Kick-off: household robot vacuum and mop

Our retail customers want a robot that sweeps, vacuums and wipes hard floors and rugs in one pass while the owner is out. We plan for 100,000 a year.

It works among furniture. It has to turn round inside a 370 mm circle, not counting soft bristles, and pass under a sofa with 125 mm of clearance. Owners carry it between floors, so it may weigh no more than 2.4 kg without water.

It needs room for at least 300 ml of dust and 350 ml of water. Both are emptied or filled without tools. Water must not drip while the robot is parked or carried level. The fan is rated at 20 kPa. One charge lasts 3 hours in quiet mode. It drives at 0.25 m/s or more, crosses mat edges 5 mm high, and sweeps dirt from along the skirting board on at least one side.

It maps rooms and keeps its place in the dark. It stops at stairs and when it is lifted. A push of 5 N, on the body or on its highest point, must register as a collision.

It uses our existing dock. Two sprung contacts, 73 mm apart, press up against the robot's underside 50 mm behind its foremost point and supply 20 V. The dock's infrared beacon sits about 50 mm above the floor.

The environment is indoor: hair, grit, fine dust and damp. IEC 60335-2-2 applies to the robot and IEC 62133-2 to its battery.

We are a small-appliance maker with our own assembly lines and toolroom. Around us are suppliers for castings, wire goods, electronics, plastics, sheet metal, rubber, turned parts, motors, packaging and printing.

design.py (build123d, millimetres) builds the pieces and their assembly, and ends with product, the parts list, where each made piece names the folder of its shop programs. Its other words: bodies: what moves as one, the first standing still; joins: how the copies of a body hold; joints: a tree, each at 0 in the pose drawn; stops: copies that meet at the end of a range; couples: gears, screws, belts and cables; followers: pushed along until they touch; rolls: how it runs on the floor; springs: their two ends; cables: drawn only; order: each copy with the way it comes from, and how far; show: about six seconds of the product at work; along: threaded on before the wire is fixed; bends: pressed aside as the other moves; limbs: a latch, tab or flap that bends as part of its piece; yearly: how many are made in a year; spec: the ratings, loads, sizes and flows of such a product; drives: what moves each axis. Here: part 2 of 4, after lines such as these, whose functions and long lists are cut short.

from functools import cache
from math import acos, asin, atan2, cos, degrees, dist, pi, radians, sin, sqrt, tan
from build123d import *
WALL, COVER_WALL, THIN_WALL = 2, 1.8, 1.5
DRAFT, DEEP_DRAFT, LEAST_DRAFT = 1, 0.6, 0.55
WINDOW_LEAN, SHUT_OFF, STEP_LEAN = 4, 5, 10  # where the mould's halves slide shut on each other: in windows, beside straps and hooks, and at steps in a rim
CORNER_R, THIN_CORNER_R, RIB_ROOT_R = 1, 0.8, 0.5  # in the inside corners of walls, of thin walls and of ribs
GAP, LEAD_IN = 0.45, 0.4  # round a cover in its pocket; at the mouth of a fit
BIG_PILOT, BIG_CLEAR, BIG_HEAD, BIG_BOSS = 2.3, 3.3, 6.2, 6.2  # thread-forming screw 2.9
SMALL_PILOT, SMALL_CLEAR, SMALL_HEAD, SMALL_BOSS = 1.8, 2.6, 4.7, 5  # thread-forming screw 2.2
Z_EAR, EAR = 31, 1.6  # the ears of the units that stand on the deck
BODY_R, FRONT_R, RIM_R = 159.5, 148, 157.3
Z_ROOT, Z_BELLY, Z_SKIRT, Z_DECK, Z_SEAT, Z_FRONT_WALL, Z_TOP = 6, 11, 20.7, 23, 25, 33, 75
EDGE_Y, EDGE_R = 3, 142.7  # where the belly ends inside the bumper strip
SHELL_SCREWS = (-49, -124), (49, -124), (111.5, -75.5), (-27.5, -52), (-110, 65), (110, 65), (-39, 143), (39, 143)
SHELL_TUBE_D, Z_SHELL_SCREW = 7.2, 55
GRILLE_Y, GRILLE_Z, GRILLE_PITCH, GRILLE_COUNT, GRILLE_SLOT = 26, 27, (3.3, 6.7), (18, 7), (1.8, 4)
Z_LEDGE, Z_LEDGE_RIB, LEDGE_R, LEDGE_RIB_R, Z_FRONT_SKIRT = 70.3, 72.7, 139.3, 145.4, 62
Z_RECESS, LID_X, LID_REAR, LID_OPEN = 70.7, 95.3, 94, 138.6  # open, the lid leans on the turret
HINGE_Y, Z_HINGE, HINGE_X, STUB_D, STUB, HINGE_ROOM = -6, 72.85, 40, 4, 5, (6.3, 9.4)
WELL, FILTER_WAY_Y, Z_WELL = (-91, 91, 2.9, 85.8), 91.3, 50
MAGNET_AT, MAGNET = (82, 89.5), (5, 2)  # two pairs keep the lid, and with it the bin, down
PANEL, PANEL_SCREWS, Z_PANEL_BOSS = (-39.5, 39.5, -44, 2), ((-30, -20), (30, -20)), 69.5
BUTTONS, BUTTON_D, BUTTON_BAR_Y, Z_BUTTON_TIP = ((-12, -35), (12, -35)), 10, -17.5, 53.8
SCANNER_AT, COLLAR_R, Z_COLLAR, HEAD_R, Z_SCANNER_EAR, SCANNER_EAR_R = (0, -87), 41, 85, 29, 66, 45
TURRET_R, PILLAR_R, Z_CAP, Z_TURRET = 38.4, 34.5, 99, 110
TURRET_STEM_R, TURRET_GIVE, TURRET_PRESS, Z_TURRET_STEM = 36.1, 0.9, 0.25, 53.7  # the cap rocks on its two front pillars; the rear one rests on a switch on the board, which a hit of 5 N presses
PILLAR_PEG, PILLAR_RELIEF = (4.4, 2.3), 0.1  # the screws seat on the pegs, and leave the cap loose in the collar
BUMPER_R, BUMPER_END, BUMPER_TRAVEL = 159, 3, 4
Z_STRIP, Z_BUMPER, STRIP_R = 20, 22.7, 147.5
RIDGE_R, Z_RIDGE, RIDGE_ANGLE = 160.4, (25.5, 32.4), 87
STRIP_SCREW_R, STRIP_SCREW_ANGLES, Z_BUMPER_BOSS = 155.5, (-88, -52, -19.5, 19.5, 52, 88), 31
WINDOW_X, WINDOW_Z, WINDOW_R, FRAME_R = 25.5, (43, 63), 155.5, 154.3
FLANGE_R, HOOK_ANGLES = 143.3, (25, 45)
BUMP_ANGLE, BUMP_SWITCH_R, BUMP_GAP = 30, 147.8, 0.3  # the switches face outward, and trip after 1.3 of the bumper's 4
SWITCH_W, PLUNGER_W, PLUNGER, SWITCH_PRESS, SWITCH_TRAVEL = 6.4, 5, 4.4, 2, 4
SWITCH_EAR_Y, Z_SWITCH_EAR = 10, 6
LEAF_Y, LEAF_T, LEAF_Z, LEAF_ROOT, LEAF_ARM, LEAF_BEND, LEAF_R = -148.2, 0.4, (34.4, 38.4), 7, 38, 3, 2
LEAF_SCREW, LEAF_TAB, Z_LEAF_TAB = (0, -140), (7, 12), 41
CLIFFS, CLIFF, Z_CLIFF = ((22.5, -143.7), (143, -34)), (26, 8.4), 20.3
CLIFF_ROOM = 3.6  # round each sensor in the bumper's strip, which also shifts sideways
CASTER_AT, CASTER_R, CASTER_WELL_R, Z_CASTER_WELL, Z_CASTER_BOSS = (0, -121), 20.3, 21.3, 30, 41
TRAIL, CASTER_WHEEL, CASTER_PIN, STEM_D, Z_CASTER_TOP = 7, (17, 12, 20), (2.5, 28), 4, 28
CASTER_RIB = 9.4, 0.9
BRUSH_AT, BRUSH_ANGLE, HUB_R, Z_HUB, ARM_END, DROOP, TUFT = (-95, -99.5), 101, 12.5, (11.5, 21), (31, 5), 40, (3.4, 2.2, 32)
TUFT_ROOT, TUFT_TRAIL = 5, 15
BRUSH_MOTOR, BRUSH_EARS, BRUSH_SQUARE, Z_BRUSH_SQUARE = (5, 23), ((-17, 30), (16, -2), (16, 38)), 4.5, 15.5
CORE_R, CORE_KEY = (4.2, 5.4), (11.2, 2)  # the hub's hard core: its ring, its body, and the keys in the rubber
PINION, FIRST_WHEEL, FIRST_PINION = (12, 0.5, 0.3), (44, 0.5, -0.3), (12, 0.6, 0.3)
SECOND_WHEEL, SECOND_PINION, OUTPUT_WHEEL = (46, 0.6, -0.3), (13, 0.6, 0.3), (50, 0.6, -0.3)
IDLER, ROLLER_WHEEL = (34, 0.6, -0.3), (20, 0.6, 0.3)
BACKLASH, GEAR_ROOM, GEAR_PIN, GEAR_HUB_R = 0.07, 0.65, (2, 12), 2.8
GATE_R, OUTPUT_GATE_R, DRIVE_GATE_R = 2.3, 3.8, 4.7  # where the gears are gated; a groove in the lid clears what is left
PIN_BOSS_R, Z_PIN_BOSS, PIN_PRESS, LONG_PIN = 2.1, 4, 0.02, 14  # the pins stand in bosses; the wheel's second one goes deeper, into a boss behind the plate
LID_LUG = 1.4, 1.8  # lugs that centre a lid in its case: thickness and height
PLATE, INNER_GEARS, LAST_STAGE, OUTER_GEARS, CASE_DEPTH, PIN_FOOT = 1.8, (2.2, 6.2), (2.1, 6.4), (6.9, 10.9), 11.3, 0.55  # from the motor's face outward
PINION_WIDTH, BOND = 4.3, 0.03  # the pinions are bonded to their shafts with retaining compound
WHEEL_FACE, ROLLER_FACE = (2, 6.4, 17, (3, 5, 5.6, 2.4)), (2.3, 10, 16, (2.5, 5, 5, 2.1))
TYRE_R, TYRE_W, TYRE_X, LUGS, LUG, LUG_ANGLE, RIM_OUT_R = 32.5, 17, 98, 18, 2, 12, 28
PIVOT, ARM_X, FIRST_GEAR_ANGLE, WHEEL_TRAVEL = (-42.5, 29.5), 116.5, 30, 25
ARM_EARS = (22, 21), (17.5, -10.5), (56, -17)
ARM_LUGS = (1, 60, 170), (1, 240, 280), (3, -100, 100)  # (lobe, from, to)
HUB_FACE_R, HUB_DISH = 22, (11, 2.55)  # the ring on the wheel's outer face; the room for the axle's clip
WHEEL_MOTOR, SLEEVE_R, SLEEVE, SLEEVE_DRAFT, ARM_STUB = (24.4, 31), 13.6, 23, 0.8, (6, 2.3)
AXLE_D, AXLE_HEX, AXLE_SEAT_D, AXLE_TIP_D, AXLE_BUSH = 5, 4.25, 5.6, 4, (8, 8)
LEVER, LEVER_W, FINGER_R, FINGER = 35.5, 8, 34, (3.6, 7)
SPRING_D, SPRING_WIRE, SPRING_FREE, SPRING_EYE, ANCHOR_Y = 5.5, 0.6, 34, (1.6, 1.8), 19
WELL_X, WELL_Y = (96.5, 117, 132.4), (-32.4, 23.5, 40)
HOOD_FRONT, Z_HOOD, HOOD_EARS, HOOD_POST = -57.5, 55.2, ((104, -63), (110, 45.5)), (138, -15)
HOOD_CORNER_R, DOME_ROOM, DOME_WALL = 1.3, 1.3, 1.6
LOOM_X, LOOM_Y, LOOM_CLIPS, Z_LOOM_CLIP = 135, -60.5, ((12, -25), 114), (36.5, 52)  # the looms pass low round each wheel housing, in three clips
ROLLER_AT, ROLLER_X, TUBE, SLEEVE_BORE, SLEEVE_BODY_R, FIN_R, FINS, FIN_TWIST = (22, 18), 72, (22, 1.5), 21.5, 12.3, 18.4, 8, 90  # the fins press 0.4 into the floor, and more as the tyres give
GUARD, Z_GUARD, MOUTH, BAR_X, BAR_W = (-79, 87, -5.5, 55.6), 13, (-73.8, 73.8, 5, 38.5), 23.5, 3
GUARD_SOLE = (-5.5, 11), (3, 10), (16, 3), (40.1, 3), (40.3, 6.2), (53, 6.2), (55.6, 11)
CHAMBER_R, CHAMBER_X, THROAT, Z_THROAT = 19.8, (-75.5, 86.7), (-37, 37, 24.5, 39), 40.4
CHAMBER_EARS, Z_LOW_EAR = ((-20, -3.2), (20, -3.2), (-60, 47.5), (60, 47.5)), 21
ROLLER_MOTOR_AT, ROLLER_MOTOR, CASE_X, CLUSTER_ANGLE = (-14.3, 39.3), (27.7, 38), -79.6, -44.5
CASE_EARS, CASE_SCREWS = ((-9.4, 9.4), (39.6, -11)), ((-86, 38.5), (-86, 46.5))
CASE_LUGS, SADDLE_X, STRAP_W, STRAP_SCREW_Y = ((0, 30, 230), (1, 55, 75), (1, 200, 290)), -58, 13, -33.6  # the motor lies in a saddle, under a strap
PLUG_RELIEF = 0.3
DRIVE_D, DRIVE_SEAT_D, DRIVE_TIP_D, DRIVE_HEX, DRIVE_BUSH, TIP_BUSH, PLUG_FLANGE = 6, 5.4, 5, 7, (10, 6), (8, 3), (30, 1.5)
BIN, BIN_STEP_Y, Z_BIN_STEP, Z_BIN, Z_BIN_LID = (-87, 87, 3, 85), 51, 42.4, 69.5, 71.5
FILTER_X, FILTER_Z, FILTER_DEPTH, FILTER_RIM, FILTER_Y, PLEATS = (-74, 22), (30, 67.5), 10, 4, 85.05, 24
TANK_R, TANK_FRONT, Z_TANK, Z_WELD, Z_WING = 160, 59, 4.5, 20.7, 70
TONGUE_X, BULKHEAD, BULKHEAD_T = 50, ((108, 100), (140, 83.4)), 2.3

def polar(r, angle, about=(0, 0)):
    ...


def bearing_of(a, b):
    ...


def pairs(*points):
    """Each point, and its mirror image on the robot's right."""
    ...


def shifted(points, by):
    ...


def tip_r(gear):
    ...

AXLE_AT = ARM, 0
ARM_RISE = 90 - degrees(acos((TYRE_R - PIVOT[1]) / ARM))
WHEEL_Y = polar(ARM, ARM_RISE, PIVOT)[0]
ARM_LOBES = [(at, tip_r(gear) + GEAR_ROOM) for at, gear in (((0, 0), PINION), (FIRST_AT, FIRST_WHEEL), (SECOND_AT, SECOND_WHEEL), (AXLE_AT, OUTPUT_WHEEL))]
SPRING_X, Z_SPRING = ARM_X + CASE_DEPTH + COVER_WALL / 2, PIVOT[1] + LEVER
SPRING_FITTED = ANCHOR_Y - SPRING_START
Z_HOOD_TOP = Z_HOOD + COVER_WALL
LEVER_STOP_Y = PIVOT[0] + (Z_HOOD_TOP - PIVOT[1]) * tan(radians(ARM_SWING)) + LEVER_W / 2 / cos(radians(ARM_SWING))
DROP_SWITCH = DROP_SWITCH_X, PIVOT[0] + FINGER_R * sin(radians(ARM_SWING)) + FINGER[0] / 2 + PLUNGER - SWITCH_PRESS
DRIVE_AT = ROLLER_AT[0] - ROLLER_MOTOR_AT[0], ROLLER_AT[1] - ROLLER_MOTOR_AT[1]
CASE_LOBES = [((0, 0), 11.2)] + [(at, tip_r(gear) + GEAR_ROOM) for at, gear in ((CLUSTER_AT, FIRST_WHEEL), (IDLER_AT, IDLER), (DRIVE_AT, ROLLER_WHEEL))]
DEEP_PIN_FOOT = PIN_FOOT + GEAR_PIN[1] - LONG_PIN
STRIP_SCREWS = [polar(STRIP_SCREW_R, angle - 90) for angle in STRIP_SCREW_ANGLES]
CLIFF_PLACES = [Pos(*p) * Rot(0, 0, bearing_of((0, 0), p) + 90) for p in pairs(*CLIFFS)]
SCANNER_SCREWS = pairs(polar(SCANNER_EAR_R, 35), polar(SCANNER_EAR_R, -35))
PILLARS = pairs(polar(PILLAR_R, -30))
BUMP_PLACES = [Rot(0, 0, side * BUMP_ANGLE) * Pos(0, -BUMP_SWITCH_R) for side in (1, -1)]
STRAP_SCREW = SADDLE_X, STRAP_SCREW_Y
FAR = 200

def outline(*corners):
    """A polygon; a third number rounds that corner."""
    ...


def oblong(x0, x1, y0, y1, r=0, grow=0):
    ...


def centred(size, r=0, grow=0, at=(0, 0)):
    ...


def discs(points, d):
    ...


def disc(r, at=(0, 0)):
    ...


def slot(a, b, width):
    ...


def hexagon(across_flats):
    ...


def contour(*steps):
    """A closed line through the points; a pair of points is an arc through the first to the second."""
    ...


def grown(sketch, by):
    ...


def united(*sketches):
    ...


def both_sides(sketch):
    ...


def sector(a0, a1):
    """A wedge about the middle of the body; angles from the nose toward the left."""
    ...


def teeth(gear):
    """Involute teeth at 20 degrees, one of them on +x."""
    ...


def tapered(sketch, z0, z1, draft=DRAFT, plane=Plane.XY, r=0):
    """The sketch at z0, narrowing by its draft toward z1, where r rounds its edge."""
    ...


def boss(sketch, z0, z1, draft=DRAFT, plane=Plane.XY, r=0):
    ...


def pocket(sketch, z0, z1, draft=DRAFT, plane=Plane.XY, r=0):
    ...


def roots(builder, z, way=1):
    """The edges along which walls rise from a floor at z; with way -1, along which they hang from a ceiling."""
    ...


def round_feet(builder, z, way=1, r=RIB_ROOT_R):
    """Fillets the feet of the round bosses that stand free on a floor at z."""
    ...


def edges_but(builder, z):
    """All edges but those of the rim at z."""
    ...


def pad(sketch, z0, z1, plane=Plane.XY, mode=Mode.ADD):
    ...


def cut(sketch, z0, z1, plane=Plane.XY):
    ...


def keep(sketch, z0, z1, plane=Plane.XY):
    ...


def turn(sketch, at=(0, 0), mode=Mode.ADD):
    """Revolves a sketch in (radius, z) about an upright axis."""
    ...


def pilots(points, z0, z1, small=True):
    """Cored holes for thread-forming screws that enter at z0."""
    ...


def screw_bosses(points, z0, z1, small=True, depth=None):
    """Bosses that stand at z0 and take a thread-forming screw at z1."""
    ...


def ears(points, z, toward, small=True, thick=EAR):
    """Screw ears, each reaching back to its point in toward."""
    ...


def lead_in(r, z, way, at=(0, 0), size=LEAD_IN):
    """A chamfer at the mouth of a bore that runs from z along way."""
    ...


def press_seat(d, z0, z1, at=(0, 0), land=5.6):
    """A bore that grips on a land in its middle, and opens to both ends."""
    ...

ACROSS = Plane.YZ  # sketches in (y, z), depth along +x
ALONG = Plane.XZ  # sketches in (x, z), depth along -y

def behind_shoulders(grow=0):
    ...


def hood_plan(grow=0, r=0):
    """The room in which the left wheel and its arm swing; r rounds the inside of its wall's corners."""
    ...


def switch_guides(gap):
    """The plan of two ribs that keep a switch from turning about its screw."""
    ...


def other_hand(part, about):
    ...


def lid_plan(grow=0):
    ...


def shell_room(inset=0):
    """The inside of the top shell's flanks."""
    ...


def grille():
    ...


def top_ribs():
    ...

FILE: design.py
def make_top_shell():
    under = Z_TOP - WALL
    recess = lid_plan(GAP) + disc(11, (0, LID_REAR - 2))
    with BuildPart() as stiffeners:  # behind every second bar of the grilles
        pad(united(*[centred((2 * BODY_R, 1), at=(0, GRILLE_Y + (k - 0.5) * GRILLE_PITCH[0])) for k in range(0, GRILLE_COUNT[0], 2)]), Z_SEAT + 0.2, Z_TOP)
        add(shell_room(0.35), mode=Mode.SUBTRACT)
    with BuildPart() as room:
        add(shell_room())
        add(tapered(behind_shoulders(-WALL), Z_SKIRT - 1, Z_TOP, DEEP_DRAFT), mode=Mode.INTERSECT)
        fillet(room.edges(Select.NEW).filter_by(lambda edge: abs(edge.center().X) > RIM_R - 3 and edge.length > 20), THIN_CORNER_R)
        add(stiffeners.part, mode=Mode.SUBTRACT)
        turn(outline((0, Z_SKIRT - 1), (FRONT_R - WALL + 0.2, Z_SKIRT - 1), (FRONT_R - WALL - 0.4, Z_LEDGE - WALL, CORNER_R), (LEDGE_R - WALL + 0.1, Z_LEDGE - WALL), (LEDGE_R - WALL, under, CORNER_R), (0, under)))
    with BuildPart() as well:  # open to the rear
        boss(oblong(*WELL, 2, THIN_WALL), Z_RECESS - WALL, Z_WELL, DEEP_DRAFT)
        add(tapered(oblong(-FAR, FAR, -FAR, BIN[3]), Z_RECESS - WALL, Z_WELL, STEP_LEAN), mode=Mode.INTERSECT)
    with BuildPart() as shell:
        turn(outline((0, Z_SKIRT), (BODY_R, Z_SKIRT), (BODY_R - 0.7, Z_TOP - 1.2), (BODY_R - 1.9, Z_TOP), (0, Z_TOP)))
        add(tapered(behind_shoulders(), Z_SKIRT, Z_TOP, DEEP_DRAFT), mode=Mode.INTERSECT)
        # the front is set back, with a ledge and a rib that the bumper hooks over
        turn(outline((0, Z_FRONT_WALL), (FRONT_R, Z_FRONT_WALL), (FRONT_R - 0.5, Z_LEDGE_RIB), (LEDGE_RIB_R, Z_LEDGE_RIB), (LEDGE_RIB_R, Z_LEDGE, RIB_ROOT_R), (LEDGE_R, Z_LEDGE, CORNER_R), (LEDGE_R - 0.05, Z_TOP), (0, Z_TOP)))
        add(room.part, mode=Mode.SUBTRACT)
        # the rim steps up over the chassis, its sensors and the tank
        pocket(sector(-64, 64) - disc(100), Z_FRONT_WALL - 1, Z_FRONT_SKIRT, STEP_LEAN)
        pocket(disc(FRONT_R + 2.6), Z_SKIRT, Z_FRONT_WALL + 0.2, STEP_LEAN)
        pocket(united(*[place * centred(CLIFF, 0, 1.7) for place in CLIFF_PLACES[2:]]), Z_FRONT_WALL, Z_FRONT_WALL + 1.6, STEP_LEAN)
        cut(disc(RIM_R + 0.15), Z_SKIRT, Z_SEAT + 0.2)
        pocket(disc(FAR) - behind_shoulders(-1), Z_SKIRT, Z_SEAT + 0.2, STEP_LEAN)
        pocket(oblong(-FAR, FAR, TANK_FRONT - 0.9, FAR), Z_SKIRT, Z_DECK, STEP_LEAN)
        (x0, y0), (x1, y1) = BULKHEAD
        pocket(outline((x0, y0), (x1, y1), (FAR, y1), (FAR, FAR), (-FAR, FAR), (-FAR, y1), (-x1, y1), (-x0, y0)), Z_SKIRT, Z_WING + 0.6, LEAST_DRAFT)
        # the lid's recess, the bin's well and the scanner's collar
        boss(lid_plan(GAP + WALL) + disc(11 + WALL, (0, LID_REAR - 2)), under, Z_RECESS - WALL)
        fillet(roots(shell, under, -1).filter_by(lambda edge: abs(edge.center().X) < LID_X + 5 and edge.center().Y > 0), THIN_CORNER_R)
        add(well.part)
        fillet(roots(shell, Z_RECESS - WALL, -1).filter_by(lambda edge: edge.center().Y < BIN[3] - 0.1), THIN_CORNER_R)
        boss(disc(COLLAR_R, SCANNER_AT), Z_TOP, Z_COLLAR, 5)
        fillet(roots(shell, Z_TOP), CORNER_R)
        pad(top_ribs(), under - 2.4, under)
        pocket(disc(COLLAR_R - WALL + 0.2, SCANNER_AT), under, Z_COLLAR - WALL, 5, r=CORNER_R)
        hinge_block = oblong(0.3 - HINGE_X, HINGE_X - 0.3, -FAR, HINGE_Y + 6) - both_sides(oblong(HINGE_X - STUB - 0.4, HINGE_X, HINGE_Y - STUB_D / 2 - 0.2, HINGE_Y + STUB_D / 2 + 0.2))
        pocket(recess - hinge_block, Z_TOP, Z_RECESS)
        fillet(roots(shell, Z_RECESS).filter_by(lambda edge: abs(edge.center().X) > LID_X - 1), RIB_ROOT_R)
        slope = outline((HINGE_Y - HINGE_ROOM[0] - 0.2, Z_TOP - 0.1), (HINGE_Y - 3, Z_RECESS + 1.3), (HINGE_Y - 2.9, Z_RECESS - 0.2), (HINGE_Y - HINGE_ROOM[0] - 0.2, Z_RECESS - 0.2))
        for side in (1, -1):
            pad(slope, side * (HINGE_X - 1), side * (LID_X + 1), ACROSS)
        pocket(oblong(STUB + 2 - HINGE_X, HINGE_X - STUB - 2, HINGE_Y - HINGE_ROOM[0] - 0.5, HINGE_Y + 4.2), Z_RECESS - WALL, under)
        boss(discs(pairs(MAGNET_AT), MAGNET[0] + 2.4), Z_RECESS - WALL, Z_RECESS - MAGNET[1] - 1.4)
        cut(discs(pairs(MAGNET_AT), MAGNET[0] + 0.1), Z_RECESS - MAGNET[1] - 0.05, Z_RECESS)
        pocket(oblong(*WELL, 2) + oblong(FILTER_X[0] - 1, FILTER_X[1] + 1, BIN[2] + 10, FILTER_WAY_Y, 0.8), Z_RECESS, Z_WELL, DEEP_DRAFT)
        cut(disc(HEAD_R + 1.5, SCANNER_AT) + discs(shifted(PILLARS, SCANNER_AT), PILLAR_PEG[0] + 0.2) + disc(1.85, polar(TURRET_STEM_R, 90, SCANNER_AT)), under, Z_COLLAR)
        cut(oblong(-19, 19, BUTTONS[0][1] - 7, BUTTON_BAR_Y + 4, 3), under, Z_TOP)
        screw_bosses(SHELL_SCREWS, under + 1, Z_SHELL_SCREW + WALL, small=False, depth=15)
        screw_bosses(shifted(SCANNER_SCREWS, SCANNER_AT), under, Z_SCANNER_EAR, depth=7)
        boss(discs(PANEL_SCREWS, SMALL_BOSS + 3.6), under + 1, Z_PANEL_BOSS - THIN_WALL)
        pocket(discs(PANEL_SCREWS, SMALL_BOSS + 0.5), Z_TOP, Z_PANEL_BOSS)
        cut(discs(PANEL_SCREWS, SMALL_CLEAR), Z_WELL, Z_TOP)
        round_feet(shell, under, -1)
        with BuildPart(mode=Mode.PRIVATE) as slots:
            for side in (1, -1):
                pad(grille(), side * 125, side * BODY_R, ACROSS)
        add(slots.part, mode=Mode.SUBTRACT)
    return shell.part


def make_top_lid():
    knuckle = Z_TOP - Z_HINGE
    with BuildPart() as lid:
        pad(lid_plan() & oblong(-FAR, FAR, HINGE_Y, FAR), Z_HINGE + 0.15, Z_TOP)
        pad(disc(knuckle, (HINGE_Y, Z_HINGE)), -LID_X, LID_X, ACROSS)
        cut(oblong(-HINGE_X, HINGE_X, -FAR, HINGE_Y + HINGE_ROOM[1]), Z_RECESS, Z_TOP)
        for side in (1, -1):
            pad(disc(STUB_D / 2, (HINGE_Y, Z_HINGE)), side * (HINGE_X - STUB), side * HINGE_X, ACROSS)
        # a rim to rest on, two ribs that hold the bin down on its gasket, and seats for the magnets
        pad((lid_plan(-0.8) - lid_plan(-2)) & oblong(-FAR, FAR, HINGE_Y + 6, FAR) - oblong(-14, 14, 0, FAR), Z_RECESS, Z_HINGE + 0.15)
        pad(both_sides(oblong(55, 56.2, BIN[2] + 0.5, BIN[3] - 0.5)), Z_BIN_LID, Z_HINGE + 0.15)
        pad(discs(pairs(MAGNET_AT), MAGNET[0] + 2.2), Z_RECESS, Z_HINGE + 0.15)
        cut(discs(pairs(MAGNET_AT), MAGNET[0] + 0.1), Z_RECESS, Z_RECESS + MAGNET[1] + 0.05)
    return lid.part


def make_button_panel():  # covers the lid's stubs
    with BuildPart() as panel:
        pad(oblong(*PANEL, 3), Z_TOP, Z_TOP + COVER_WALL)
        chamfer(panel.faces().sort_by(Axis.Z)[-1].edges(), 0.7)
        screw_bosses(PANEL_SCREWS, Z_TOP, Z_PANEL_BOSS, depth=5.8)
        cut(discs(BUTTONS, BUTTON_D + 0.8), Z_TOP, Z_TOP + COVER_WALL)
        pad(discs(pairs((7, BUTTON_BAR_Y)), 2), Z_TOP - 2, Z_TOP)
    return panel.part


def make_buttons():  # two keys on spring arms
    with BuildPart() as keys:
        pad(oblong(-15, 15, BUTTON_BAR_Y - 3, BUTTON_BAR_Y + 3, 1), Z_TOP - 1.6, Z_TOP)
        for x, y in BUTTONS:
            pad(oblong(x - 1.5, x + 1.5, y, BUTTON_BAR_Y), Z_TOP - 1.6, Z_TOP - 0.5)
        boss(discs(BUTTONS, BUTTON_D), Z_TOP - 1.6, Z_TOP + COVER_WALL + 0.3)
        pocket(discs(BUTTONS, BUTTON_D - 2.6), Z_TOP - 1.6, Z_TOP + 0.8)
        boss(discs(BUTTONS, 3.1), Z_TOP + 0.8, Z_BUTTON_TIP, DEEP_DRAFT)
        cut(discs(pairs((7, BUTTON_BAR_Y)), 2.15), Z_TOP - 2, Z_TOP)
    return keys.part


def make_turret_cover():
    """The front pillars' feet are relieved on both sides of the ridge that they rock on; the rear pillar's shoulder carries it until the board is under it."""
    top, skirt, (peg_d, peg) = ((0, Z_TURRET), (TURRET_R - 0.3, Z_TURRET, 5), (TURRET_R, Z_CAP)), TURRET_R - COVER_WALL, PILLAR_PEG
    with BuildPart() as cover:
        boss(discs(PILLARS, BIG_BOSS + 0.5), Z_TURRET - COVER_WALL, Z_COLLAR, DEEP_DRAFT)
        cut(disc(COLLAR_R) - centred((FAR, 1), at=(0, PILLARS[0][1])), Z_COLLAR, Z_COLLAR + PILLAR_RELIEF)
        boss(disc(2.6, (0, TURRET_STEM_R)), Z_TURRET - COVER_WALL, Z_COLLAR + TURRET_GIVE, DEEP_DRAFT)
        turn(outline(*top, (TURRET_R, Z_COLLAR), (0, Z_COLLAR)), mode=Mode.INTERSECT)
        boss(discs(PILLARS, peg_d), Z_COLLAR + PILLAR_RELIEF, Z_COLLAR - peg)
        pilots(PILLARS, Z_COLLAR - peg, Z_TURRET - 4, small=False)
        boss(disc(1.55, (0, TURRET_STEM_R)), Z_COLLAR + TURRET_GIVE, Z_TURRET_STEM, LEAST_DRAFT)
        turn(outline(*top, (skirt, Z_CAP), (skirt - 0.3, Z_TURRET - COVER_WALL, 3.2), (0, Z_TURRET - COVER_WALL)))
    return cover.part


# Bumper


def front_half():
    return oblong(-FAR, FAR, -FAR, BUMPER_END)


def window_plan(grow=0):
    return oblong(-WINDOW_X, WINDOW_X, *WINDOW_Z, 2.5, grow)


def make_bumper():
    inner, (ridge_low, ridge_high) = BUMPER_R - WALL, Z_RIDGE
    with BuildPart() as ridge:
        turn(outline((inner + 0.5, ridge_low), (BUMPER_R, ridge_low), (RIDGE_R, ridge_low + 0.8), (RIDGE_R - 0.1, ridge_high - 1.2), (BUMPER_R - 0.2, ridge_high), (inner + 0.5, ridge_high)))
        keep(sector(-RIDGE_ANGLE, RIDGE_ANGLE), 0, Z_TOP)
    with BuildPart() as frame:
        boss(window_plan(WALL), BUMPER_R, FRAME_R - 5, DRAFT, ALONG)
        keep(disc(inner + 0.5) - disc(FRAME_R), 0, Z_TOP)
    with BuildPart() as bumper:
        turn(outline((inner + 0.1, Z_BUMPER), (BUMPER_R, Z_BUMPER), (BUMPER_R, ridge_low), (BUMPER_R - 0.5, Z_TOP - 1.4), (BUMPER_R - 1.9, Z_TOP), (FLANGE_R, Z_TOP), (FLANGE_R, Z_TOP - WALL), (inner - 0.45, Z_TOP - WALL - 0.3, CORNER_R)))
        add(tapered(front_half(), Z_BUMPER, Z_TOP, DEEP_DRAFT), mode=Mode.INTERSECT)
        add([ridge.part, frame.part])
        pocket(window_plan(), BUMPER_R + 1, FRAME_R - 5, 3, ALONG)
        # bosses for the strip, hooks over the top shell's rib and pushers for the switches
        boss(discs(STRIP_SCREWS, 5.6), Z_BUMPER_BOSS, Z_BUMPER, DEEP_DRAFT)
        cut(discs(STRIP_SCREWS, SMALL_PILOT), Z_BUMPER, Z_BUMPER_BOSS - 1.6)
        pad(both_sides((disc(LEDGE_RIB_R - 0.1) - disc(FLANGE_R)) & sector(*HOOK_ANGLES)), Z_LEDGE + 0.4, Z_TOP - 1)
        pusher = BUMP_PLACES[0] * oblong(-2.7, 0.3, -20, 0.4 - PLUNGER - BUMP_GAP)
        boss(both_sides(pusher) & disc(inner + 0.6), Z_TOP - 1, Z_FRONT_WALL + 1.2, DEEP_DRAFT)
        fillet(bumper.edges(Select.NEW), THIN_CORNER_R)
    return bumper.part


def make_bumper_window():
    with BuildPart() as pane:
        pad(window_plan(-0.6), FRAME_R - 6, BUMPER_R, ALONG)
        keep(disc(WINDOW_R) - disc(FRAME_R - 0.5), 0, Z_TOP)
    with BuildPart() as window:
        pad(window_plan(1.7), FRAME_R - 8, BUMPER_R, ALONG)
        keep(disc(FRAME_R - 0.02) - disc(FRAME_R - 1.3), 0, Z_TOP)
        add(pane.part)
    return window.part


def make_bumper_strip():
    notches = [Pos(0, -y) * place * centred(CLIFF, 1, room) for place in CLIFF_PLACES for y, room in ((0, CLIFF_ROOM), (BUMPER_TRAVEL, 0.6))]
    mouths = [place * oblong(-CLIFF[0] / 2 - CLIFF_ROOM, CLIFF[0] / 2 + CLIFF_ROOM, 0, 10) for place in CLIFF_PLACES]
    inside = disc(STRIP_R, (0, EDGE_Y))
    with BuildPart() as strip:
        pad((disc(BUMPER_R) & front_half()) - inside, Z_STRIP, Z_BUMPER)
        with BuildPart(mode=Mode.PRIVATE) as edge:
            turn(outline((BUMPER_R - 1.3, Z_STRIP), (BUMPER_R + 0.5, Z_STRIP), (BUMPER_R + 0.5, Z_STRIP + 1.8)))
        add(edge.part, mode=Mode.SUBTRACT)
        boss(both_sides((disc(STRIP_R + 2.2, (0, EDGE_Y)) - disc(STRIP_R + 0.3, (0, EDGE_Y))) & (sector(53, 69) + sector(83, 90))), Z_STRIP, Z_STRIP - 1, 15)
        cut(united(*notches, *mouths, disc(17, BRUSH_AT), disc(CASTER_R + BUMPER_TRAVEL + 0.7, CASTER_AT)), Z_ROOT, Z_BUMPER)
        cut(disc(18, (-BRUSH_AT[0], BRUSH_AT[1])), Z_ROOT, Z_STRIP + 0.7)
        cut(discs(STRIP_SCREWS, SMALL_HEAD), Z_ROOT, Z_BUMPER - 1.1)
        cut(discs(STRIP_SCREWS, SMALL_CLEAR), Z_ROOT, Z_BUMPER)
    return strip.part

def make_bumper_spring():
    """Two arms on a root that is screwed down by a tab."""
    low, high = LEAF_Z
    with BuildPart() as leaf:
        centre = LEAF_ROOT, LEAF_Y - LEAF_T - LEAF_R
        back, front = [[polar(r, 90 - a, centre) for a in (0, LEAF_BEND / 2, LEAF_BEND)] for r in (LEAF_R + LEAF_T, LEAF_R)]
        pad(both_sides(contour((0, LEAF_Y), back[0], (back[1], back[2]), polar(LEAF_ARM, -LEAF_BEND, back[2]), polar(LEAF_ARM, -LEAF_BEND, front[2]), front[2], (front[1], front[0]), (0, LEAF_Y - LEAF_T))), low, high)
        top, end = Z_LEAF_TAB, LEAF_Y + LEAF_TAB[1]
        pad(outline((LEAF_Y, high - 1), (LEAF_Y, top, LEAF_R), (end, top), (end, top + LEAF_T), (LEAF_Y - LEAF_T, top + LEAF_T, LEAF_R + LEAF_T), (LEAF_Y - LEAF_T, high - 1)), -LEAF_TAB[0] / 2, LEAF_TAB[0] / 2, ACROSS)
        cut(disc(SMALL_CLEAR / 2, LEAF_SCREW), top, top + LEAF_T)
    return leaf.part


# Gearboxes: the motor's face is at z = 0, and z points outward


def lobes(circles, grow=0):
    return [disc(r + grow, at) for at, r in circles]


def motor_screws(face, first_gear):
    return [polar(face[2] / 2, bearing_of((0, 0), first_gear) + side * 90) for side in (1, -1)]


def pin_seat(at, deep=False):
    """A boss with a blind hole: on the plate under the gear, or, for a deep pin, behind the plate."""
    foot, mouth = (DEEP_PIN_FOOT, PLATE) if deep else (PIN_FOOT, Z_PIN_BOSS)
    boss(disc(PIN_BOSS_R + 0.4 * deep, at), *((0, foot - 1) if deep else (PLATE, mouth)))
    cut(disc((GEAR_PIN[0] - PIN_PRESS) / 2, at), foot, mouth)
    lead_in(GEAR_PIN[0] / 2, mouth, -1, at, 0.3)


def gear_case(circles, screws, motor_r, face, bush, deep):
    """A lobed cup on a motor plate, with seats for two gear pins and for the output's bush."""
    output, (bush_d, bush_length), (thread, _, head, _) = circles[-1][0], bush, face[3]
    pad(united(disc(motor_r), *lobes(circles, THIN_WALL + 0.1), discs(screws, SMALL_BOSS + 0.2)), 0, PLATE)
    for sketch in (*lobes(circles, THIN_WALL + 0.1), discs(screws, SMALL_BOSS + 0.2)):
        boss(sketch, PLATE, CASE_DEPTH)
    for sketch in lobes(circles, 0.1):
        pocket(sketch, CASE_DEPTH, PLATE, r=PLATE / 2)
    boss(disc(bush_d / 2 + 1.4, output), 0, PLATE - bush_length)
    press_seat(bush_d - 0.09, PLATE - bush_length, PLATE, output, 4.6)
    lead_in(bush_d / 2, PLATE, -1, output)
    pin_seat(circles[1][0])
    pin_seat(circles[2][0], deep)
    pocket(discs(motor_screws(face, circles[1][0]), head + 0.5), CASE_DEPTH, PLATE, DEEP_DRAFT)
    cut(disc(max(face[1] / 2 + 0.05, tip_r(PINION) + 0.2)) + discs(motor_screws(face, circles[1][0]), thread + 0.2), 0, CASE_DEPTH)
    pilots(screws, CASE_DEPTH, PLATE)


def gate_groove(r, at):
    cut(disc(r + 0.7, at) - disc(r - 0.5, at), CASE_DEPTH, CASE_DEPTH + 0.5)


def gear_lid(circles, screws, lugs, bore):
    top, pins, output = CASE_DEPTH + COVER_WALL, [at for at, _ in circles[1:3]], circles[-1][0]
    pad(united(*lobes(circles, THIN_WALL), discs(screws, SMALL_BOSS)), CASE_DEPTH, top)
    pad(discs(pins, 4.6) + disc(bore / 2 + 1.6, output), top, top + 1.2)
    for lobe, start, end in lugs:
        at, r = circles[lobe]
        boss(Pos(*at) * ((disc(r + 0.05) - disc(r + 0.05 - LID_LUG[0])) & sector(start + 90, end + 90)), CASE_DEPTH, CASE_DEPTH - LID_LUG[1], 6)
    seat = GEAR_PIN[0] + 0.06  # the second is a slot toward the first
    cut(disc(seat / 2, pins[0]) + slot(*[polar(r, bearing_of(*pins), pins[1]) for r in (-0.1, 0.1)], seat), CASE_DEPTH, PIN_FOOT + GEAR_PIN[1] + 0.25)
    cut(discs(screws, SMALL_CLEAR - 0.1) + disc(bore / 2, output), CASE_DEPTH, top + 1.2)
    lead_in(bore / 2, CASE_DEPTH, 1, output, 0.3)
    for at in pins:
        lead_in(seat / 2, CASE_DEPTH, 1, at, 0.3)
        gate_groove(GATE_R, at)


@cache
def make_left_wheel_arm():
    with BuildPart() as arm:
        gear_case(ARM_LOBES, ARM_EARS, SLEEVE_R + 0.3, WHEEL_FACE, AXLE_BUSH, deep=True)
        fillet(roots(arm, 0, -1), THIN_CORNER_R)
        # the sleeve centres the motor and is the arm's inner journal; its rib takes the end thrust
        boss(disc(SLEEVE_R + 0.3), 0, -SLEEVE, SLEEVE_DRAFT)
        boss(oblong(-1, 1, SLEEVE_R - 1, SLEEVE_R + 1.8), 0, WELL_X[0] + 0.7 - ARM_X, DEEP_DRAFT)
        pocket(disc(WHEEL_MOTOR[0] / 2 + 0.3), -SLEEVE, 0, DEEP_DRAFT, r=THIN_CORNER_R)
    return arm.part


def make_right_wheel_arm():
    return other_hand(make_left_wheel_arm(), Plane.XZ)


@cache
def make_left_gearbox_lid():
    """With the arm's outer journal, the spring's lever and the finger for the drop switch."""
    upright, top = Rot(0, 0, -ARM_RISE), CASE_DEPTH + COVER_WALL
    with BuildPart() as lid:
        pad(upright * (oblong(-LEVER_W / 2, LEVER_W / 2, 0, LEVER + 2.7) + outline((0, 0), (12, 14), (0, 27))), CASE_DEPTH, top)
        gear_lid(ARM_LOBES, ARM_EARS, ARM_LUGS, AXLE_TIP_D + 0.16)
        gate_groove(OUTPUT_GATE_R, AXLE_AT)
        boss(disc(ARM_STUB[0] / 2), top, top + ARM_STUB[1], DEEP_DRAFT)
        pocket(disc(1.4), top + ARM_STUB[1], top)
        boss(upright * disc(FINGER[0] / 2, (0, FINGER_R)), CASE_DEPTH, CASE_DEPTH - FINGER[1], DEEP_DRAFT)
        cut(upright * disc(SPRING_EYE[0] / 2, (SPRING_EYE[1], LEVER)), CASE_DEPTH, top)
    return lid.part


def make_right_gearbox_lid():
    return other_hand(make_left_gearbox_lid(), Plane.XZ)


def motor_pinion(shaft_d):
    with BuildPart() as pinion:
        pad(teeth(PINION), 0, PINION_WIDTH)
        cut(disc((shaft_d + BOND) / 2), 0, PINION_WIDTH)
        lead_in((shaft_d + BOND) / 2 - 0.1, 0, 1)
    return pinion.part


def make_wheel_pinion():
    return motor_pinion(WHEEL_FACE[0])


def make_roller_pinion():
    return motor_pinion(ROLLER_FACE[0])


def spur_wheel(gear, span, hub_r, open_side):
    """Rim and hub on a web; the recess opens to the given side."""
    pad(teeth(gear), *span)
    face = span[open_side > 0]
    recess = disc(tip_r(gear) - 2.25 * gear[1] - 1.7)
    cut(recess - disc(hub_r) if hub_r else recess, face, face - open_side * 2)


def pin_hub(foot):
    """The bore of a gear that runs on a pin, with a thrust face at each end."""
    pad(disc(2), foot + 0.1, OUTER_GEARS[1])
    pad(disc(GEAR_HUB_R), OUTER_GEARS[1], CASE_DEPTH - 0.2)
    cut(disc(GEAR_PIN[0] / 2 + 0.06), 0, CASE_DEPTH)


def make_first_gear():
    with BuildPart() as gear:
        spur_wheel(FIRST_WHEEL, INNER_GEARS, None, -1)
        pad(teeth(FIRST_PINION), INNER_GEARS[1], OUTER_GEARS[1])
        pin_hub(Z_PIN_BOSS)
    return gear.part


def make_second_gear():
    with BuildPart() as gear:
        spur_wheel(SECOND_WHEEL, OUTER_GEARS, GEAR_HUB_R, 1)
        pad(teeth(SECOND_PINION), LAST_STAGE[0], OUTER_GEARS[0])
        pin_hub(PLATE)
    return gear.part


def make_output_gear():
    with BuildPart() as gear:
        spur_wheel(OUTPUT_WHEEL, LAST_STAGE, 5, -1)
        boss(disc(4.35), LAST_STAGE[1], CASE_DEPTH - 0.2)
        pad(disc(4.3), PLATE + 0.1, LAST_STAGE[0])
        cut(disc(AXLE_SEAT_D / 2 - 0.04), 0, CASE_DEPTH)
    return gear.part


AXLE_FLATS, AXLE_SEAT, AXLE_GROOVE = (-15.9, -7.2), (2.6, 10.2), (3.2, -16.7, -16)
AXLE_PROFILE = [(0, -18.2), (1.7, -18.2), (AXLE_TIP_D / 2, -17.9), (AXLE_TIP_D / 2, AXLE_FLATS[0]), (2.46, AXLE_FLATS[0] + 0.5), (2.46, AXLE_FLATS[1]), (AXLE_D / 2 - 0.015, -6.8), (AXLE_D / 2 - 0.015, 2),
                *[(AXLE_SEAT_D / 2, z) for z in AXLE_SEAT], (AXLE_TIP_D / 2, 11), (AXLE_TIP_D / 2, 13.8), (1.6, 14.2), (0, 14.2)]


def make_wheel_axle():  # a hexagon for the wheel, a groove for its clip, and a knurled seat for the gear
    with BuildPart() as axle:
        turn(outline(*AXLE_PROFILE))
        cut(disc(4) - hexagon(AXLE_HEX), *AXLE_FLATS)
        cut(disc(4) - disc(AXLE_GROOVE[0] / 2), *AXLE_GROOVE[1:])
    return axle.part


@cache
def make_wheel_hub():
    """z = 0 is the inboard face; it slips onto the axle's hexagon."""
    middle, boss_end, (dish_r, floor) = TYRE_W / 2, ARM_X + AXLE_FLATS[1] - TYRE_X, HUB_DISH
    with BuildPart() as hub:
        for end in (0, TYRE_W):
            boss(disc(RIM_OUT_R), middle, end)
        pad(united(disc(RIM_OUT_R - 1), *[Rot(0, 0, 30 * k) * centred((2 * RIM_OUT_R + 1.6, 5)) for k in range(6)]) & disc(RIM_OUT_R + 0.8), middle - 1, middle + 1)  # keys the tyre
        pocket(disc(HUB_FACE_R), TYRE_W, COVER_WALL, DEEP_DRAFT, r=THIN_CORNER_R)
        pocket(disc(RIM_OUT_R - COVER_WALL) - disc(HUB_FACE_R + THIN_WALL - 0.2), 0, TYRE_W - COVER_WALL, DEEP_DRAFT, r=THIN_CORNER_R)
        boss(disc(dish_r + COVER_WALL), COVER_WALL, floor + COVER_WALL)
        boss(disc(5), COVER_WALL, boss_end)
        for z in (COVER_WALL, floor + COVER_WALL):
            fillet(roots(hub, z).sort_by(SortBy.RADIUS)[0], THIN_CORNER_R)
        for k in range(3):
            boss(Rot(0, 0, 60 * k) * centred((2 * HUB_FACE_R + 0.6, 1.3)), COVER_WALL - 0.5, 8)
        pocket(disc(dish_r), 0, floor, r=THIN_CORNER_R)
        cut(hexagon(AXLE_HEX + 0.05), 0, TYRE_W)
        for end, land in ((floor, floor + 0.8), (boss_end, boss_end - 0.8)):
            pocket(hexagon(AXLE_HEX + 0.25), end, land, 5)
    return hub.part


def make_tyre():
    base, pitch = TYRE_R - LUG, 360 / LUGS
    with BuildPart() as tyre:
        for end, start in ((0, 0), (TYRE_W, pitch / 2)):
            steps = [polar(base, start - LUG_ANGLE / 2 - 0.7)]
            for k in range(LUGS):
                a = start + k * pitch
                steps += [polar(TYRE_R, a - LUG_ANGLE / 2), (polar(TYRE_R, a), polar(TYRE_R, a + LUG_ANGLE / 2)), polar(base, a + LUG_ANGLE / 2 + 0.7), polar(base, a + pitch - LUG_ANGLE / 2 - 0.7)]
            boss(contour(*steps), TYRE_W / 2, end, DEEP_DRAFT)
        cut(disc(RIM_OUT_R - 1), 0, TYRE_W)
        add(make_wheel_hub(), mode=Mode.SUBTRACT)
    return tyre.part


def hood(wall):
    """The room in the left wheel's housing, with its dome over the tyre; with a wall, the housing's outside."""
    inner, step, _ = WELL_X
    with BuildPart() as dome:
        boss(oblong(inner + 0.3, step - 0.3, HOOD_FRONT, WELL_Y[2], 0, wall), Z_SEAT, Z_TOP, DEEP_DRAFT)
        keep(disc(TYRE_R + DOME_ROOM + (wall and DOME_WALL), (WHEEL_Y, TYRE_R)) & oblong(-FAR, FAR, Z_HOOD - 4, FAR), 0, FAR, ACROSS)
        fillet(edges_but(dome, Z_HOOD - 4), THIN_CORNER_R + wall)
    with BuildPart() as body:
        boss(hood_plan(wall, HOOD_CORNER_R), Z_SEAT, Z_HOOD + wall, DEEP_DRAFT, r=THIN_CORNER_R + wall)
        add(dome.part)
    return body.part


@cache
def make_left_wheel_housing():
    inner, _, outer = WELL_X
    with BuildPart() as housing:
        add(hood(COVER_WALL))
        boss(slot((outer + 1, HOOD_POST[1]), HOOD_POST, 6), Z_SEAT, Z_SEAT + 9.5)
        ears(HOOD_EARS, Z_EAR, [(x, y - 5 * y / abs(y)) for x, y in HOOD_EARS], small=False, thick=COVER_WALL)
        add(hood(0), mode=Mode.SUBTRACT)
        cut(disc(BIG_PILOT / 2, HOOD_POST), Z_SEAT, Z_SEAT + 9.5)
        # upper halves of the arm's bearings; with the wheel cover off, the arm comes out downward
        (y, z), r, cheek = PIVOT, SLEEVE_R + 0.1, outer - 2.3
        cut(contour((y - r - 0.8, Z_SEAT), (y - r, z), ((y, z + r), (y + r, z)), (y + r + 0.8, Z_SEAT)), inner - 2.1, inner + 1.1, ACROSS)
        boss(oblong(cheek, outer + 0.5, y - 5, y + 5), Z_HOOD, z + 0.3, DEEP_DRAFT)
        pocket(oblong(cheek + THIN_WALL, FAR, y - 3.5, y + 3.5), Z_HOOD_TOP, z + 5, DEEP_DRAFT)
        cut(disc(ARM_STUB[0] / 2 + 0.1, PIVOT), cheek, outer - 0.36, ACROSS)
        # the pad that carries the robot's weight, and the slot whose end stops the lever
        boss(centred((8, 2), at=(ARM_X + 6.5, WHEEL_Y)), Z_HOOD, TYRE_R + ARM_LOBES[-1][1] + THIN_WALL + 0.08)
        cut(outline((120.3, -48), (cheek, -48), (cheek, LEVER_STOP_Y), (126, LEVER_STOP_Y), (126, DROP_SWITCH[1] - 0.2), (120.3, DROP_SWITCH[1] - 0.2)), Z_HOOD - 0.1, Z_HOOD_TOP)
        # a buttressed post in the spring's loop, with a lip that is formed through the window under it
        back, lip, top = ANCHOR_Y - 0.9, Z_SPRING + 0.7, Z_SPRING + 2.1
        with BuildPart():
            pad(outline((back - 2.7, Z_HOOD_TOP), (back, Z_HOOD_TOP), (back, lip), (back + 1.3, lip), (back + 1.3, top), (back - 2.6, top)), 0, FAR, ACROSS)
            add(tapered(oblong(SPRING_X - 1.9, SPRING_X + 1.9, -FAR, FAR), Z_HOOD_TOP, top, SHUT_OFF), mode=Mode.INTERSECT)
        boss(oblong(SPRING_X - 0.9, SPRING_X + 0.9, back - 8, back - 1), Z_HOOD_TOP, Z_SPRING - SPRING_D / 2 - 0.4, DEEP_DRAFT)
        cut(oblong(SPRING_X - 2.2, SPRING_X + 2.2, back, back + 2.2), Z_HOOD, Z_HOOD_TOP)
        screw_bosses([(DROP_SWITCH[0], DROP_SWITCH[1] + SWITCH_EAR_Y)], Z_HOOD_TOP, Z_HOOD_TOP + Z_SWITCH_EAR)
        boss(Pos(*DROP_SWITCH) * switch_guides(0.1), Z_HOOD_TOP, Z_HOOD_TOP + 3)
        # clips that hold the looms against the wall, below the lever and its spring
        for place in (*[Pos(LOOM_X, y) for y in LOOM_CLIPS[0]], Pos(LOOM_CLIPS[1], LOOM_Y) * Rot(0, 0, -90)):
            boss(place * oblong(1, 3, -2, 2), Z_SEAT, Z_LOOM_CLIP[1], DEEP_DRAFT)
            boss(place * oblong(-2, 2, -0.8, 0.8), Z_SEAT, Z_LOOM_CLIP[0], DEEP_DRAFT)
    return housing.part


def make_right_wheel_housing():
    return other_hand(make_left_wheel_housing(), Plane.YZ)


def make_wheel_spring():
    with BuildPart() as spring:
        pad(disc(SPRING_D / 2) - disc(SPRING_D / 2 - SPRING_WIRE), 0, SPRING_FITTED)
    return spring.part


# Caster and side brush, each about its own upright axis


def make_caster_shell():
    (d, _, length), low, knee, foot_r = CASTER_WHEEL, 6.5, 20, 14.5
    with BuildPart() as room:
        loft([Pos(0, 0, knee) * disc(CASTER_R - 1.9), Pos(0, 0, low) * disc(foot_r - 1.9, (0, TRAIL - 1.5))])
        boss(disc(CASTER_R - 1.9 + 8 * tan(radians(DRAFT))), Z_CASTER_TOP, knee)
        cut(disc(CASTER_R), 0, 9)
        pocket(oblong(-length / 2 - 2.6, length / 2 + 2.6, -4, CASTER_R + 5, 6), 0, knee)
        pocket(centred((2 * CASTER_R + 4, 6.4), at=(0, TRAIL)), 0, 12.5)
        pocket(disc(4.3), 9, Z_CASTER_TOP)
    with BuildPart() as rib:
        loft([Pos(0, 0, knee - 0.5) * disc(CASTER_R - 0.7), Pos(0, 0, low) * disc(foot_r + CASTER_RIB[1], (0, TRAIL - 1.5))])
        add(tapered(oblong(-CASTER_RIB[0] / 2, CASTER_RIB[0] / 2, -FAR, 0), knee, low), mode=Mode.INTERSECT)
    with BuildPart() as shell:
        loft([Pos(0, 0, knee) * disc(CASTER_R - 8 * tan(radians(DRAFT))), Pos(0, 0, low) * disc(foot_r, (0, TRAIL - 1.5))])
        boss(disc(CASTER_R), Z_CASTER_TOP, knee)
        add(rib.part)
        add(room.part, mode=Mode.SUBTRACT)
        pocket(centred((length + 1.2, d + 1.8), 4.6, at=(0, TRAIL)), low, d + 1, r=CORNER_R)
        cut(disc(STEM_D / 2 + 0.1), d, STEM_PROFILE[0][1])
        press_seat(STEM_D - 0.08, STEM_PROFILE[0][1], Z_CASTER_TOP)
        pin = CASTER_PIN[0] / 2
        cut(disc(pin + 0.02, (TRAIL, d / 2)) + outline((TRAIL - pin + 0.2, d / 2), (TRAIL - pin + 0.2, d / 2 - 0.9), (TRAIL - pin - 0.2, low), (TRAIL + pin + 0.2, low), (TRAIL + pin - 0.2, d / 2 - 0.9), (TRAIL + pin - 0.2, d / 2)), -CASTER_PIN[1] / 2 - 0.2, CASTER_PIN[1] / 2 + 0.2, ACROSS)
    return shell.part


def make_caster_roller():
    (d, end_d, length), bore = CASTER_WHEEL, CASTER_PIN[0] / 2 + 0.1
    with BuildPart() as roller:
        turn(contour((bore + 0.1, -length / 2), (end_d / 2, -length / 2), ((d / 2, 0), (end_d / 2, length / 2)), (bore + 0.1, length / 2), (bore, 0)))
        for side in (1, -1):
            pocket(disc(end_d / 2 - 1.1) - disc(bore + 1.3), side * length / 2, side * 1.2, 1.5)
    return roller.part


STEM_GROOVE = 3.2, Z_CASTER_BOSS + 0.2, Z_CASTER_BOSS + 0.9
STEM_PROFILE = [(0, 20), (1.6, 20), (STEM_D / 2, 20.6), (STEM_D / 2, Z_CASTER_TOP), (3.5, Z_CASTER_TOP), (3.5, Z_CASTER_WELL - 0.05), (STEM_D / 2, Z_CASTER_WELL - 0.05), (STEM_D / 2, 43.5), (1.6, 44), (0, 44)]


def make_caster_stem():  # knurled where the shell grips it
    with BuildPart() as stem:
        turn(outline(*STEM_PROFILE))
        cut(disc(STEM_D) - disc(STEM_GROOVE[0] / 2), *STEM_GROOVE[1:])
    return stem.part


def tuft_root(reach):
    (width, height, _), (r, z) = TUFT, ARM_END
    with BuildPart() as root:
        pad(centred((width - 0.2, height), 1), -TUFT_ROOT, reach, Plane((r, 0, z), x_dir=(0, 1, 0), z_dir=(cos(radians(DROOP)), 0, -sin(radians(DROOP)))))
    return root.part


def make_bristle_tuft():
    (width, height, length), (r, z) = TUFT, ARM_END
    reach = (z - height / 2) / sin(radians(DROOP))
    knee = r + reach * cos(radians(DROOP)), 0
    with BuildPart() as tuft:
        add(tuft_root(reach))
        pad(slot(knee, polar(length, -TUFT_TRAIL, knee), width), 0, height)
    return tuft.part


TUFT_PLACES = [Rot(0, 0, 120 * k) for k in range(3)]


def brush_core_body():
    (low, high), (ring, body), (reach, key) = Z_HUB, CORE_R, CORE_KEY
    with BuildPart() as core:
        boss(disc(body), high, low + 2)
        boss(disc(ring), low + 2, low)
        for k in range(3):
            boss(Rot(0, 0, 120 * k) * oblong(0, reach, -key / 2, key / 2), high - 1, low + 3)
    return core.part


def make_brush_core():
    """It takes the shaft's square and the screw's head."""
    with BuildPart() as core:
        add(brush_core_body())
        pocket(disc(SMALL_HEAD / 2 + 0.3), Z_HUB[0], Z_BRUSH_SQUARE - 1.5)
        cut(disc(SMALL_CLEAR / 2), *Z_HUB)
        pocket(centred((BRUSH_SQUARE + 0.2,) * 2), Z_HUB[1], Z_BRUSH_SQUARE, DEEP_DRAFT)
    return core.part


def make_side_brush():
    (low, high), (r, z) = Z_HUB, ARM_END
    upper, lower = polar(2.2, 90 - DROOP, ARM_END), polar(2.2, 270 - DROOP, ARM_END)
    arm = contour((9, low + 6.8), ((r - 9.4, z + 9.1), upper), lower, ((r - 11.6, z + 5.3), (8, low + 1.4)))
    with BuildPart() as brush:
        turn(contour((0, low), (7.5, low), ((11, low + 2.4), (HUB_R, low + 5.6)), (HUB_R - 0.1, high), (0, high)))
        for k in range(3):
            pad(arm, -3.1, 3.1, ALONG.rotated((0, 0, 120 * k)))
            boss(Rot(0, 0, 120 * k + 60) * oblong(HUB_R - 2, HUB_R + 1.4, -2.5, 2.5), high, low + 4.5)
        pocket(disc(HUB_R - 2.8), high, low + 5, 3)
        add(brush_core_body(), mode=Mode.SUBTRACT)
        add([place * make_bristle_tuft() for place in TUFT_PLACES], mode=Mode.SUBTRACT)
    return brush.part


# Main roller: z is its axis, from the middle toward the robot's left


def make_roller_tube():
    with BuildPart() as tube:
        pad(disc(TUBE[0] / 2) - disc(TUBE[0] / 2 - TUBE[1]), -ROLLER_X, ROLLER_X)
    return tube.part


def make_roller_sleeve():
    pitch, steps = 360 / FINS, [polar(SLEEVE_BODY_R, -5)]
    for k in range(FINS):
        a = k * pitch
        steps += [polar(FIN_R, a - 1.4), polar(FIN_R, a + 1.4), polar(SLEEVE_BODY_R, a + 5), (polar(SLEEVE_BODY_R, a + pitch / 2), polar(SLEEVE_BODY_R, a + pitch - 5))]
    with BuildPart() as sleeve:
        add(Solid.extrude_linear_with_rotation((Pos(0, 0, -ROLLER_X) * contour(*steps)).face(), (0, 0, 0), (0, 0, 2 * ROLLER_X), FIN_TWIST))
        cut(disc(SLEEVE_BORE / 2), -ROLLER_X, ROLLER_X)
        for x in (-BAR_X, BAR_X):  # the fins are notched for the guard's bars; stretched on its tube, the sleeve clears them by 1
            cut(disc(FIN_R + 1) - disc(SLEEVE_BODY_R + 0.15), x - BAR_W / 2 - 1, x + BAR_W / 2 + 1)
    return sleeve.part


def roller_plug(hub_r):
    """A flange that keeps hair off the axle, on a spigot whose root is rounded in a relief; z = 0 is the tube's end."""
    bore, (flange_d, flange), r = TUBE[0] / 2 - TUBE[1], PLUG_FLANGE, THIN_CORNER_R
    relief = (bore + 0.9, 0), (bore + 0.6, -PLUG_RELIEF), (bore - 0.02, -PLUG_RELIEF, RIB_ROOT_R)
    spigot = (bore - 0.13, 6.5), (bore - 0.6, 7), (bore - 1.55, 7), (bore - 1.7, 0, r)
    turn(outline((0, -flange), (flange_d / 2, -flange), (flange_d / 2, 0), *relief, *spigot, (hub_r, 0, r), (hub_r - 0.13, 7.5), (0, 7.5)))


def make_roller_drive_plug():
    with BuildPart() as plug:
        roller_plug(5.9)
        pocket(hexagon(DRIVE_HEX + 0.3), -PLUG_FLANGE[1], 5.8, DEEP_DRAFT)
        lead_in(DRIVE_HEX / 2 + 0.5, -PLUG_FLANGE[1], 1)
    return plug.part


def make_roller_idle_plug():
    with BuildPart() as plug:
        roller_plug(3.4)
        pad(disc(2.55), -PLUG_FLANGE[1] - 2.3, 0)
        press_seat(2.96, -PLUG_FLANGE[1] - 2.3, 7.5)
    return plug.part


def make_roller_end_cap():  # closes the chamber and holds a 623 bearing
    r, z = CHAMBER_R - 0.2, ROLLER_AT[1]
    with BuildPart() as cap:
        pad(contour((r, 0), ((0, r), (-r, 0)), (-r, 13.6 - z), (-5, 4.7 - z), (12, 4.7 - z), (r, 10 - z)), 0, THIN_WALL)
        boss(disc(6.8), THIN_WALL, 5.8)
        turn(outline((0, THIN_WALL), (4.97, THIN_WALL), (4.97, THIN_WALL + 2.8), (5.05, 5.4), (5.4, 5.8), (0, 5.8)), mode=Mode.SUBTRACT)
        cut(disc(4), 0, THIN_WALL)
    return cap.part


def chamber_section(r):
    y, z, base = *ROLLER_AT, Z_GUARD + WALL
    return contour((y - r - 0.15, base), (y - r, z + 1), ((y, z + r), (y + r, z + 1)), (y + r + 0.15, base))


def strap_section(r, front_foot):
    (y, z), base = ROLLER_MOTOR_AT, Z_GUARD + WALL
    return contour((y - r - 0.1, front_foot), (y - r, z), ((y, z + r), (y + r, z)), (y + r + 0.25, base), (y, base), (y, front_foot))


def make_roller_housing():
    base, (y, z) = Z_GUARD + WALL, ROLLER_AT
    with BuildPart() as strap:  # holds the motor down in its saddle
        pad(strap_section(ROLLER_MOTOR[0] / 2 + COVER_WALL, Z_EAR), -FAR, 0, ACROSS)
        add(tapered(centred((STRAP_W, FAR), at=(SADDLE_X, 0)), base, Z_TOP, SHUT_OFF), mode=Mode.INTERSECT)
        ears([STRAP_SCREW], Z_EAR, [(SADDLE_X, STRAP_SCREW_Y + 4.5)], small=False, thick=COVER_WALL)
        cut(strap_section(ROLLER_MOTOR[0] / 2, Z_EAR - 1), -FAR, 0, ACROSS)
    with BuildPart() as room:
        pad(chamber_section(CHAMBER_R), -FAR, FAR, ACROSS)
        add(tapered(oblong(*CHAMBER_X, -FAR, FAR), base, Z_THROAT, DEEP_DRAFT), mode=Mode.INTERSECT)
        fillet(edges_but(room, base).filter_by(Axis.X, reverse=True), THIN_CORNER_R)
    with BuildPart() as housing:
        pad(chamber_section(CHAMBER_R + COVER_WALL), -FAR, FAR, ACROSS)
        add(tapered(oblong(*CHAMBER_X, -FAR, FAR, 0, COVER_WALL), base, Z_THROAT, DEEP_DRAFT), mode=Mode.INTERSECT)
        boss(oblong(*THROAT, 2, 2.7 + COVER_WALL), base, Z_THROAT, DEEP_DRAFT)
        ears(CHAMBER_EARS, Z_LOW_EAR, [(at[0], y) for at in CHAMBER_EARS], small=False, thick=COVER_WALL)
        for x, ear_y in CHAMBER_EARS:
            boss(centred((7.4, 2), at=(x, y + (CHAMBER_R + COVER_WALL - 0.6) * (1 if ear_y > y else -1))), Z_LOW_EAR + COVER_WALL, base, DEEP_DRAFT)
        add(strap.part)
        add(room.part, mode=Mode.SUBTRACT)
        pocket(oblong(*THROAT, 2, 2.7), base, Z_THROAT - EAR, DEEP_DRAFT, r=THIN_CORNER_R)
        cut(oblong(*THROAT, 2), base, Z_THROAT)
        r = DRIVE_BUSH[0] / 2 + 1.5
        cut(contour((y - r - 0.1, base), (y - r, z), ((y, z + r), (y + r, z)), (y + r + 0.1, base)), CHAMBER_X[0] - 3, CHAMBER_X[0] + 1, ACROSS)
    return housing.part


def make_roller_gear_case():
    v, (u0, u1) = Z_LOW_EAR - ROLLER_MOTOR_AT[1], [y - ROLLER_MOTOR_AT[0] for _, y in CASE_SCREWS]
    with BuildPart() as case:
        boss(oblong(DRIVE_AT[0] + 7, u1 + 4, v - 0.06, v + COVER_WALL + 0.06), 0, CASE_DEPTH, LEAST_DRAFT)
        cut(discs([(u, CASE_X - CASE_SCREWS[0][0]) for u in (u0, u1)], BIG_CLEAR), 0, FAR / 2, ALONG)
        pad(outline((DRIVE_AT[0], v + 1), (u1 + 4, v + 1), (u1 + 4, v + 3), (DRIVE_AT[0], v + 11)), 0, PLATE)  # a web along the foot
        gear_case(CASE_LOBES, CASE_EARS, ROLLER_MOTOR[0] / 2, ROLLER_FACE, DRIVE_BUSH, deep=False)
    return other_hand(case.part, Plane.XZ)


def make_roller_gear_lid():
    with BuildPart() as lid:
        gear_lid(CASE_LOBES, CASE_EARS, CASE_LUGS, TIP_BUSH[0] - 0.09)
        cut(disc(DRIVE_GATE_R + 0.8, DRIVE_AT), CASE_DEPTH, CASE_DEPTH + 0.4)
    return other_hand(lid.part, Plane.XZ)


def make_idler_gear():
    with BuildPart() as gear:
        spur_wheel(IDLER, OUTER_GEARS, GEAR_HUB_R, 1)
        boss(disc(2.15), OUTER_GEARS[0], Z_PIN_BOSS + 0.1)
        pin_hub(Z_PIN_BOSS)
    return gear.part


def make_roller_drive_gear():
    with BuildPart() as gear:
        pad(teeth(ROLLER_WHEEL), *OUTER_GEARS)
        boss(disc(4.5), OUTER_GEARS[0], PLATE + 0.1)
        pad(disc(3.9), OUTER_GEARS[1], CASE_DEPTH - 0.2)
        cut(disc(DRIVE_SEAT_D / 2 - 0.04), 0, CASE_DEPTH)
        lead_in(DRIVE_SEAT_D / 2 - 0.04, PLATE + 0.1, 1, size=0.2)
    return gear.part


DRIVE_FLATS, DRIVE_SEAT = (-11.5, PLATE - DRIVE_BUSH[1] - 0.15), (PLATE + 0.1, 10.4)
DRIVE_PROFILE = [(0, DRIVE_FLATS[0]), (3, DRIVE_FLATS[0]), (4, DRIVE_FLATS[0] + 1), (4, DRIVE_FLATS[1]), (DRIVE_D / 2 - 0.015, DRIVE_FLATS[1]), (DRIVE_D / 2 - 0.015, DRIVE_SEAT[0]),
                 *[(DRIVE_SEAT_D / 2, z) for z in DRIVE_SEAT], (DRIVE_TIP_D / 2 - 0.015, 11), (DRIVE_TIP_D / 2 - 0.015, 13.9), (2.1, 14.3), (0, 14.3)]


def make_roller_shaft():  # a hexagon head for the roller, two journals, and a knurled seat for the gear between them
    with BuildPart() as shaft:
        turn(outline(*DRIVE_PROFILE))
        cut(disc(DRIVE_HEX) - hexagon(DRIVE_HEX), *DRIVE_FLATS)
    return shaft.part

def guard_body(wall):
    """The guard's tray, or with a wall the room in it."""
    x0, x1, _, _ = GUARD
    with BuildPart() as body:
        pad(grown(outline(*GUARD_SOLE, (GUARD[3], 30), (GUARD[2], 30)), -wall), -FAR, FAR, ACROSS)
        keep(grown(outline((x0, 30), (x0, Z_BELLY), (x0 + 1.8, 0), (x1 - 5.5, 0), (x1, Z_BELLY), (x1, 30)), -wall), -FAR, FAR, ALONG)
    return body.part
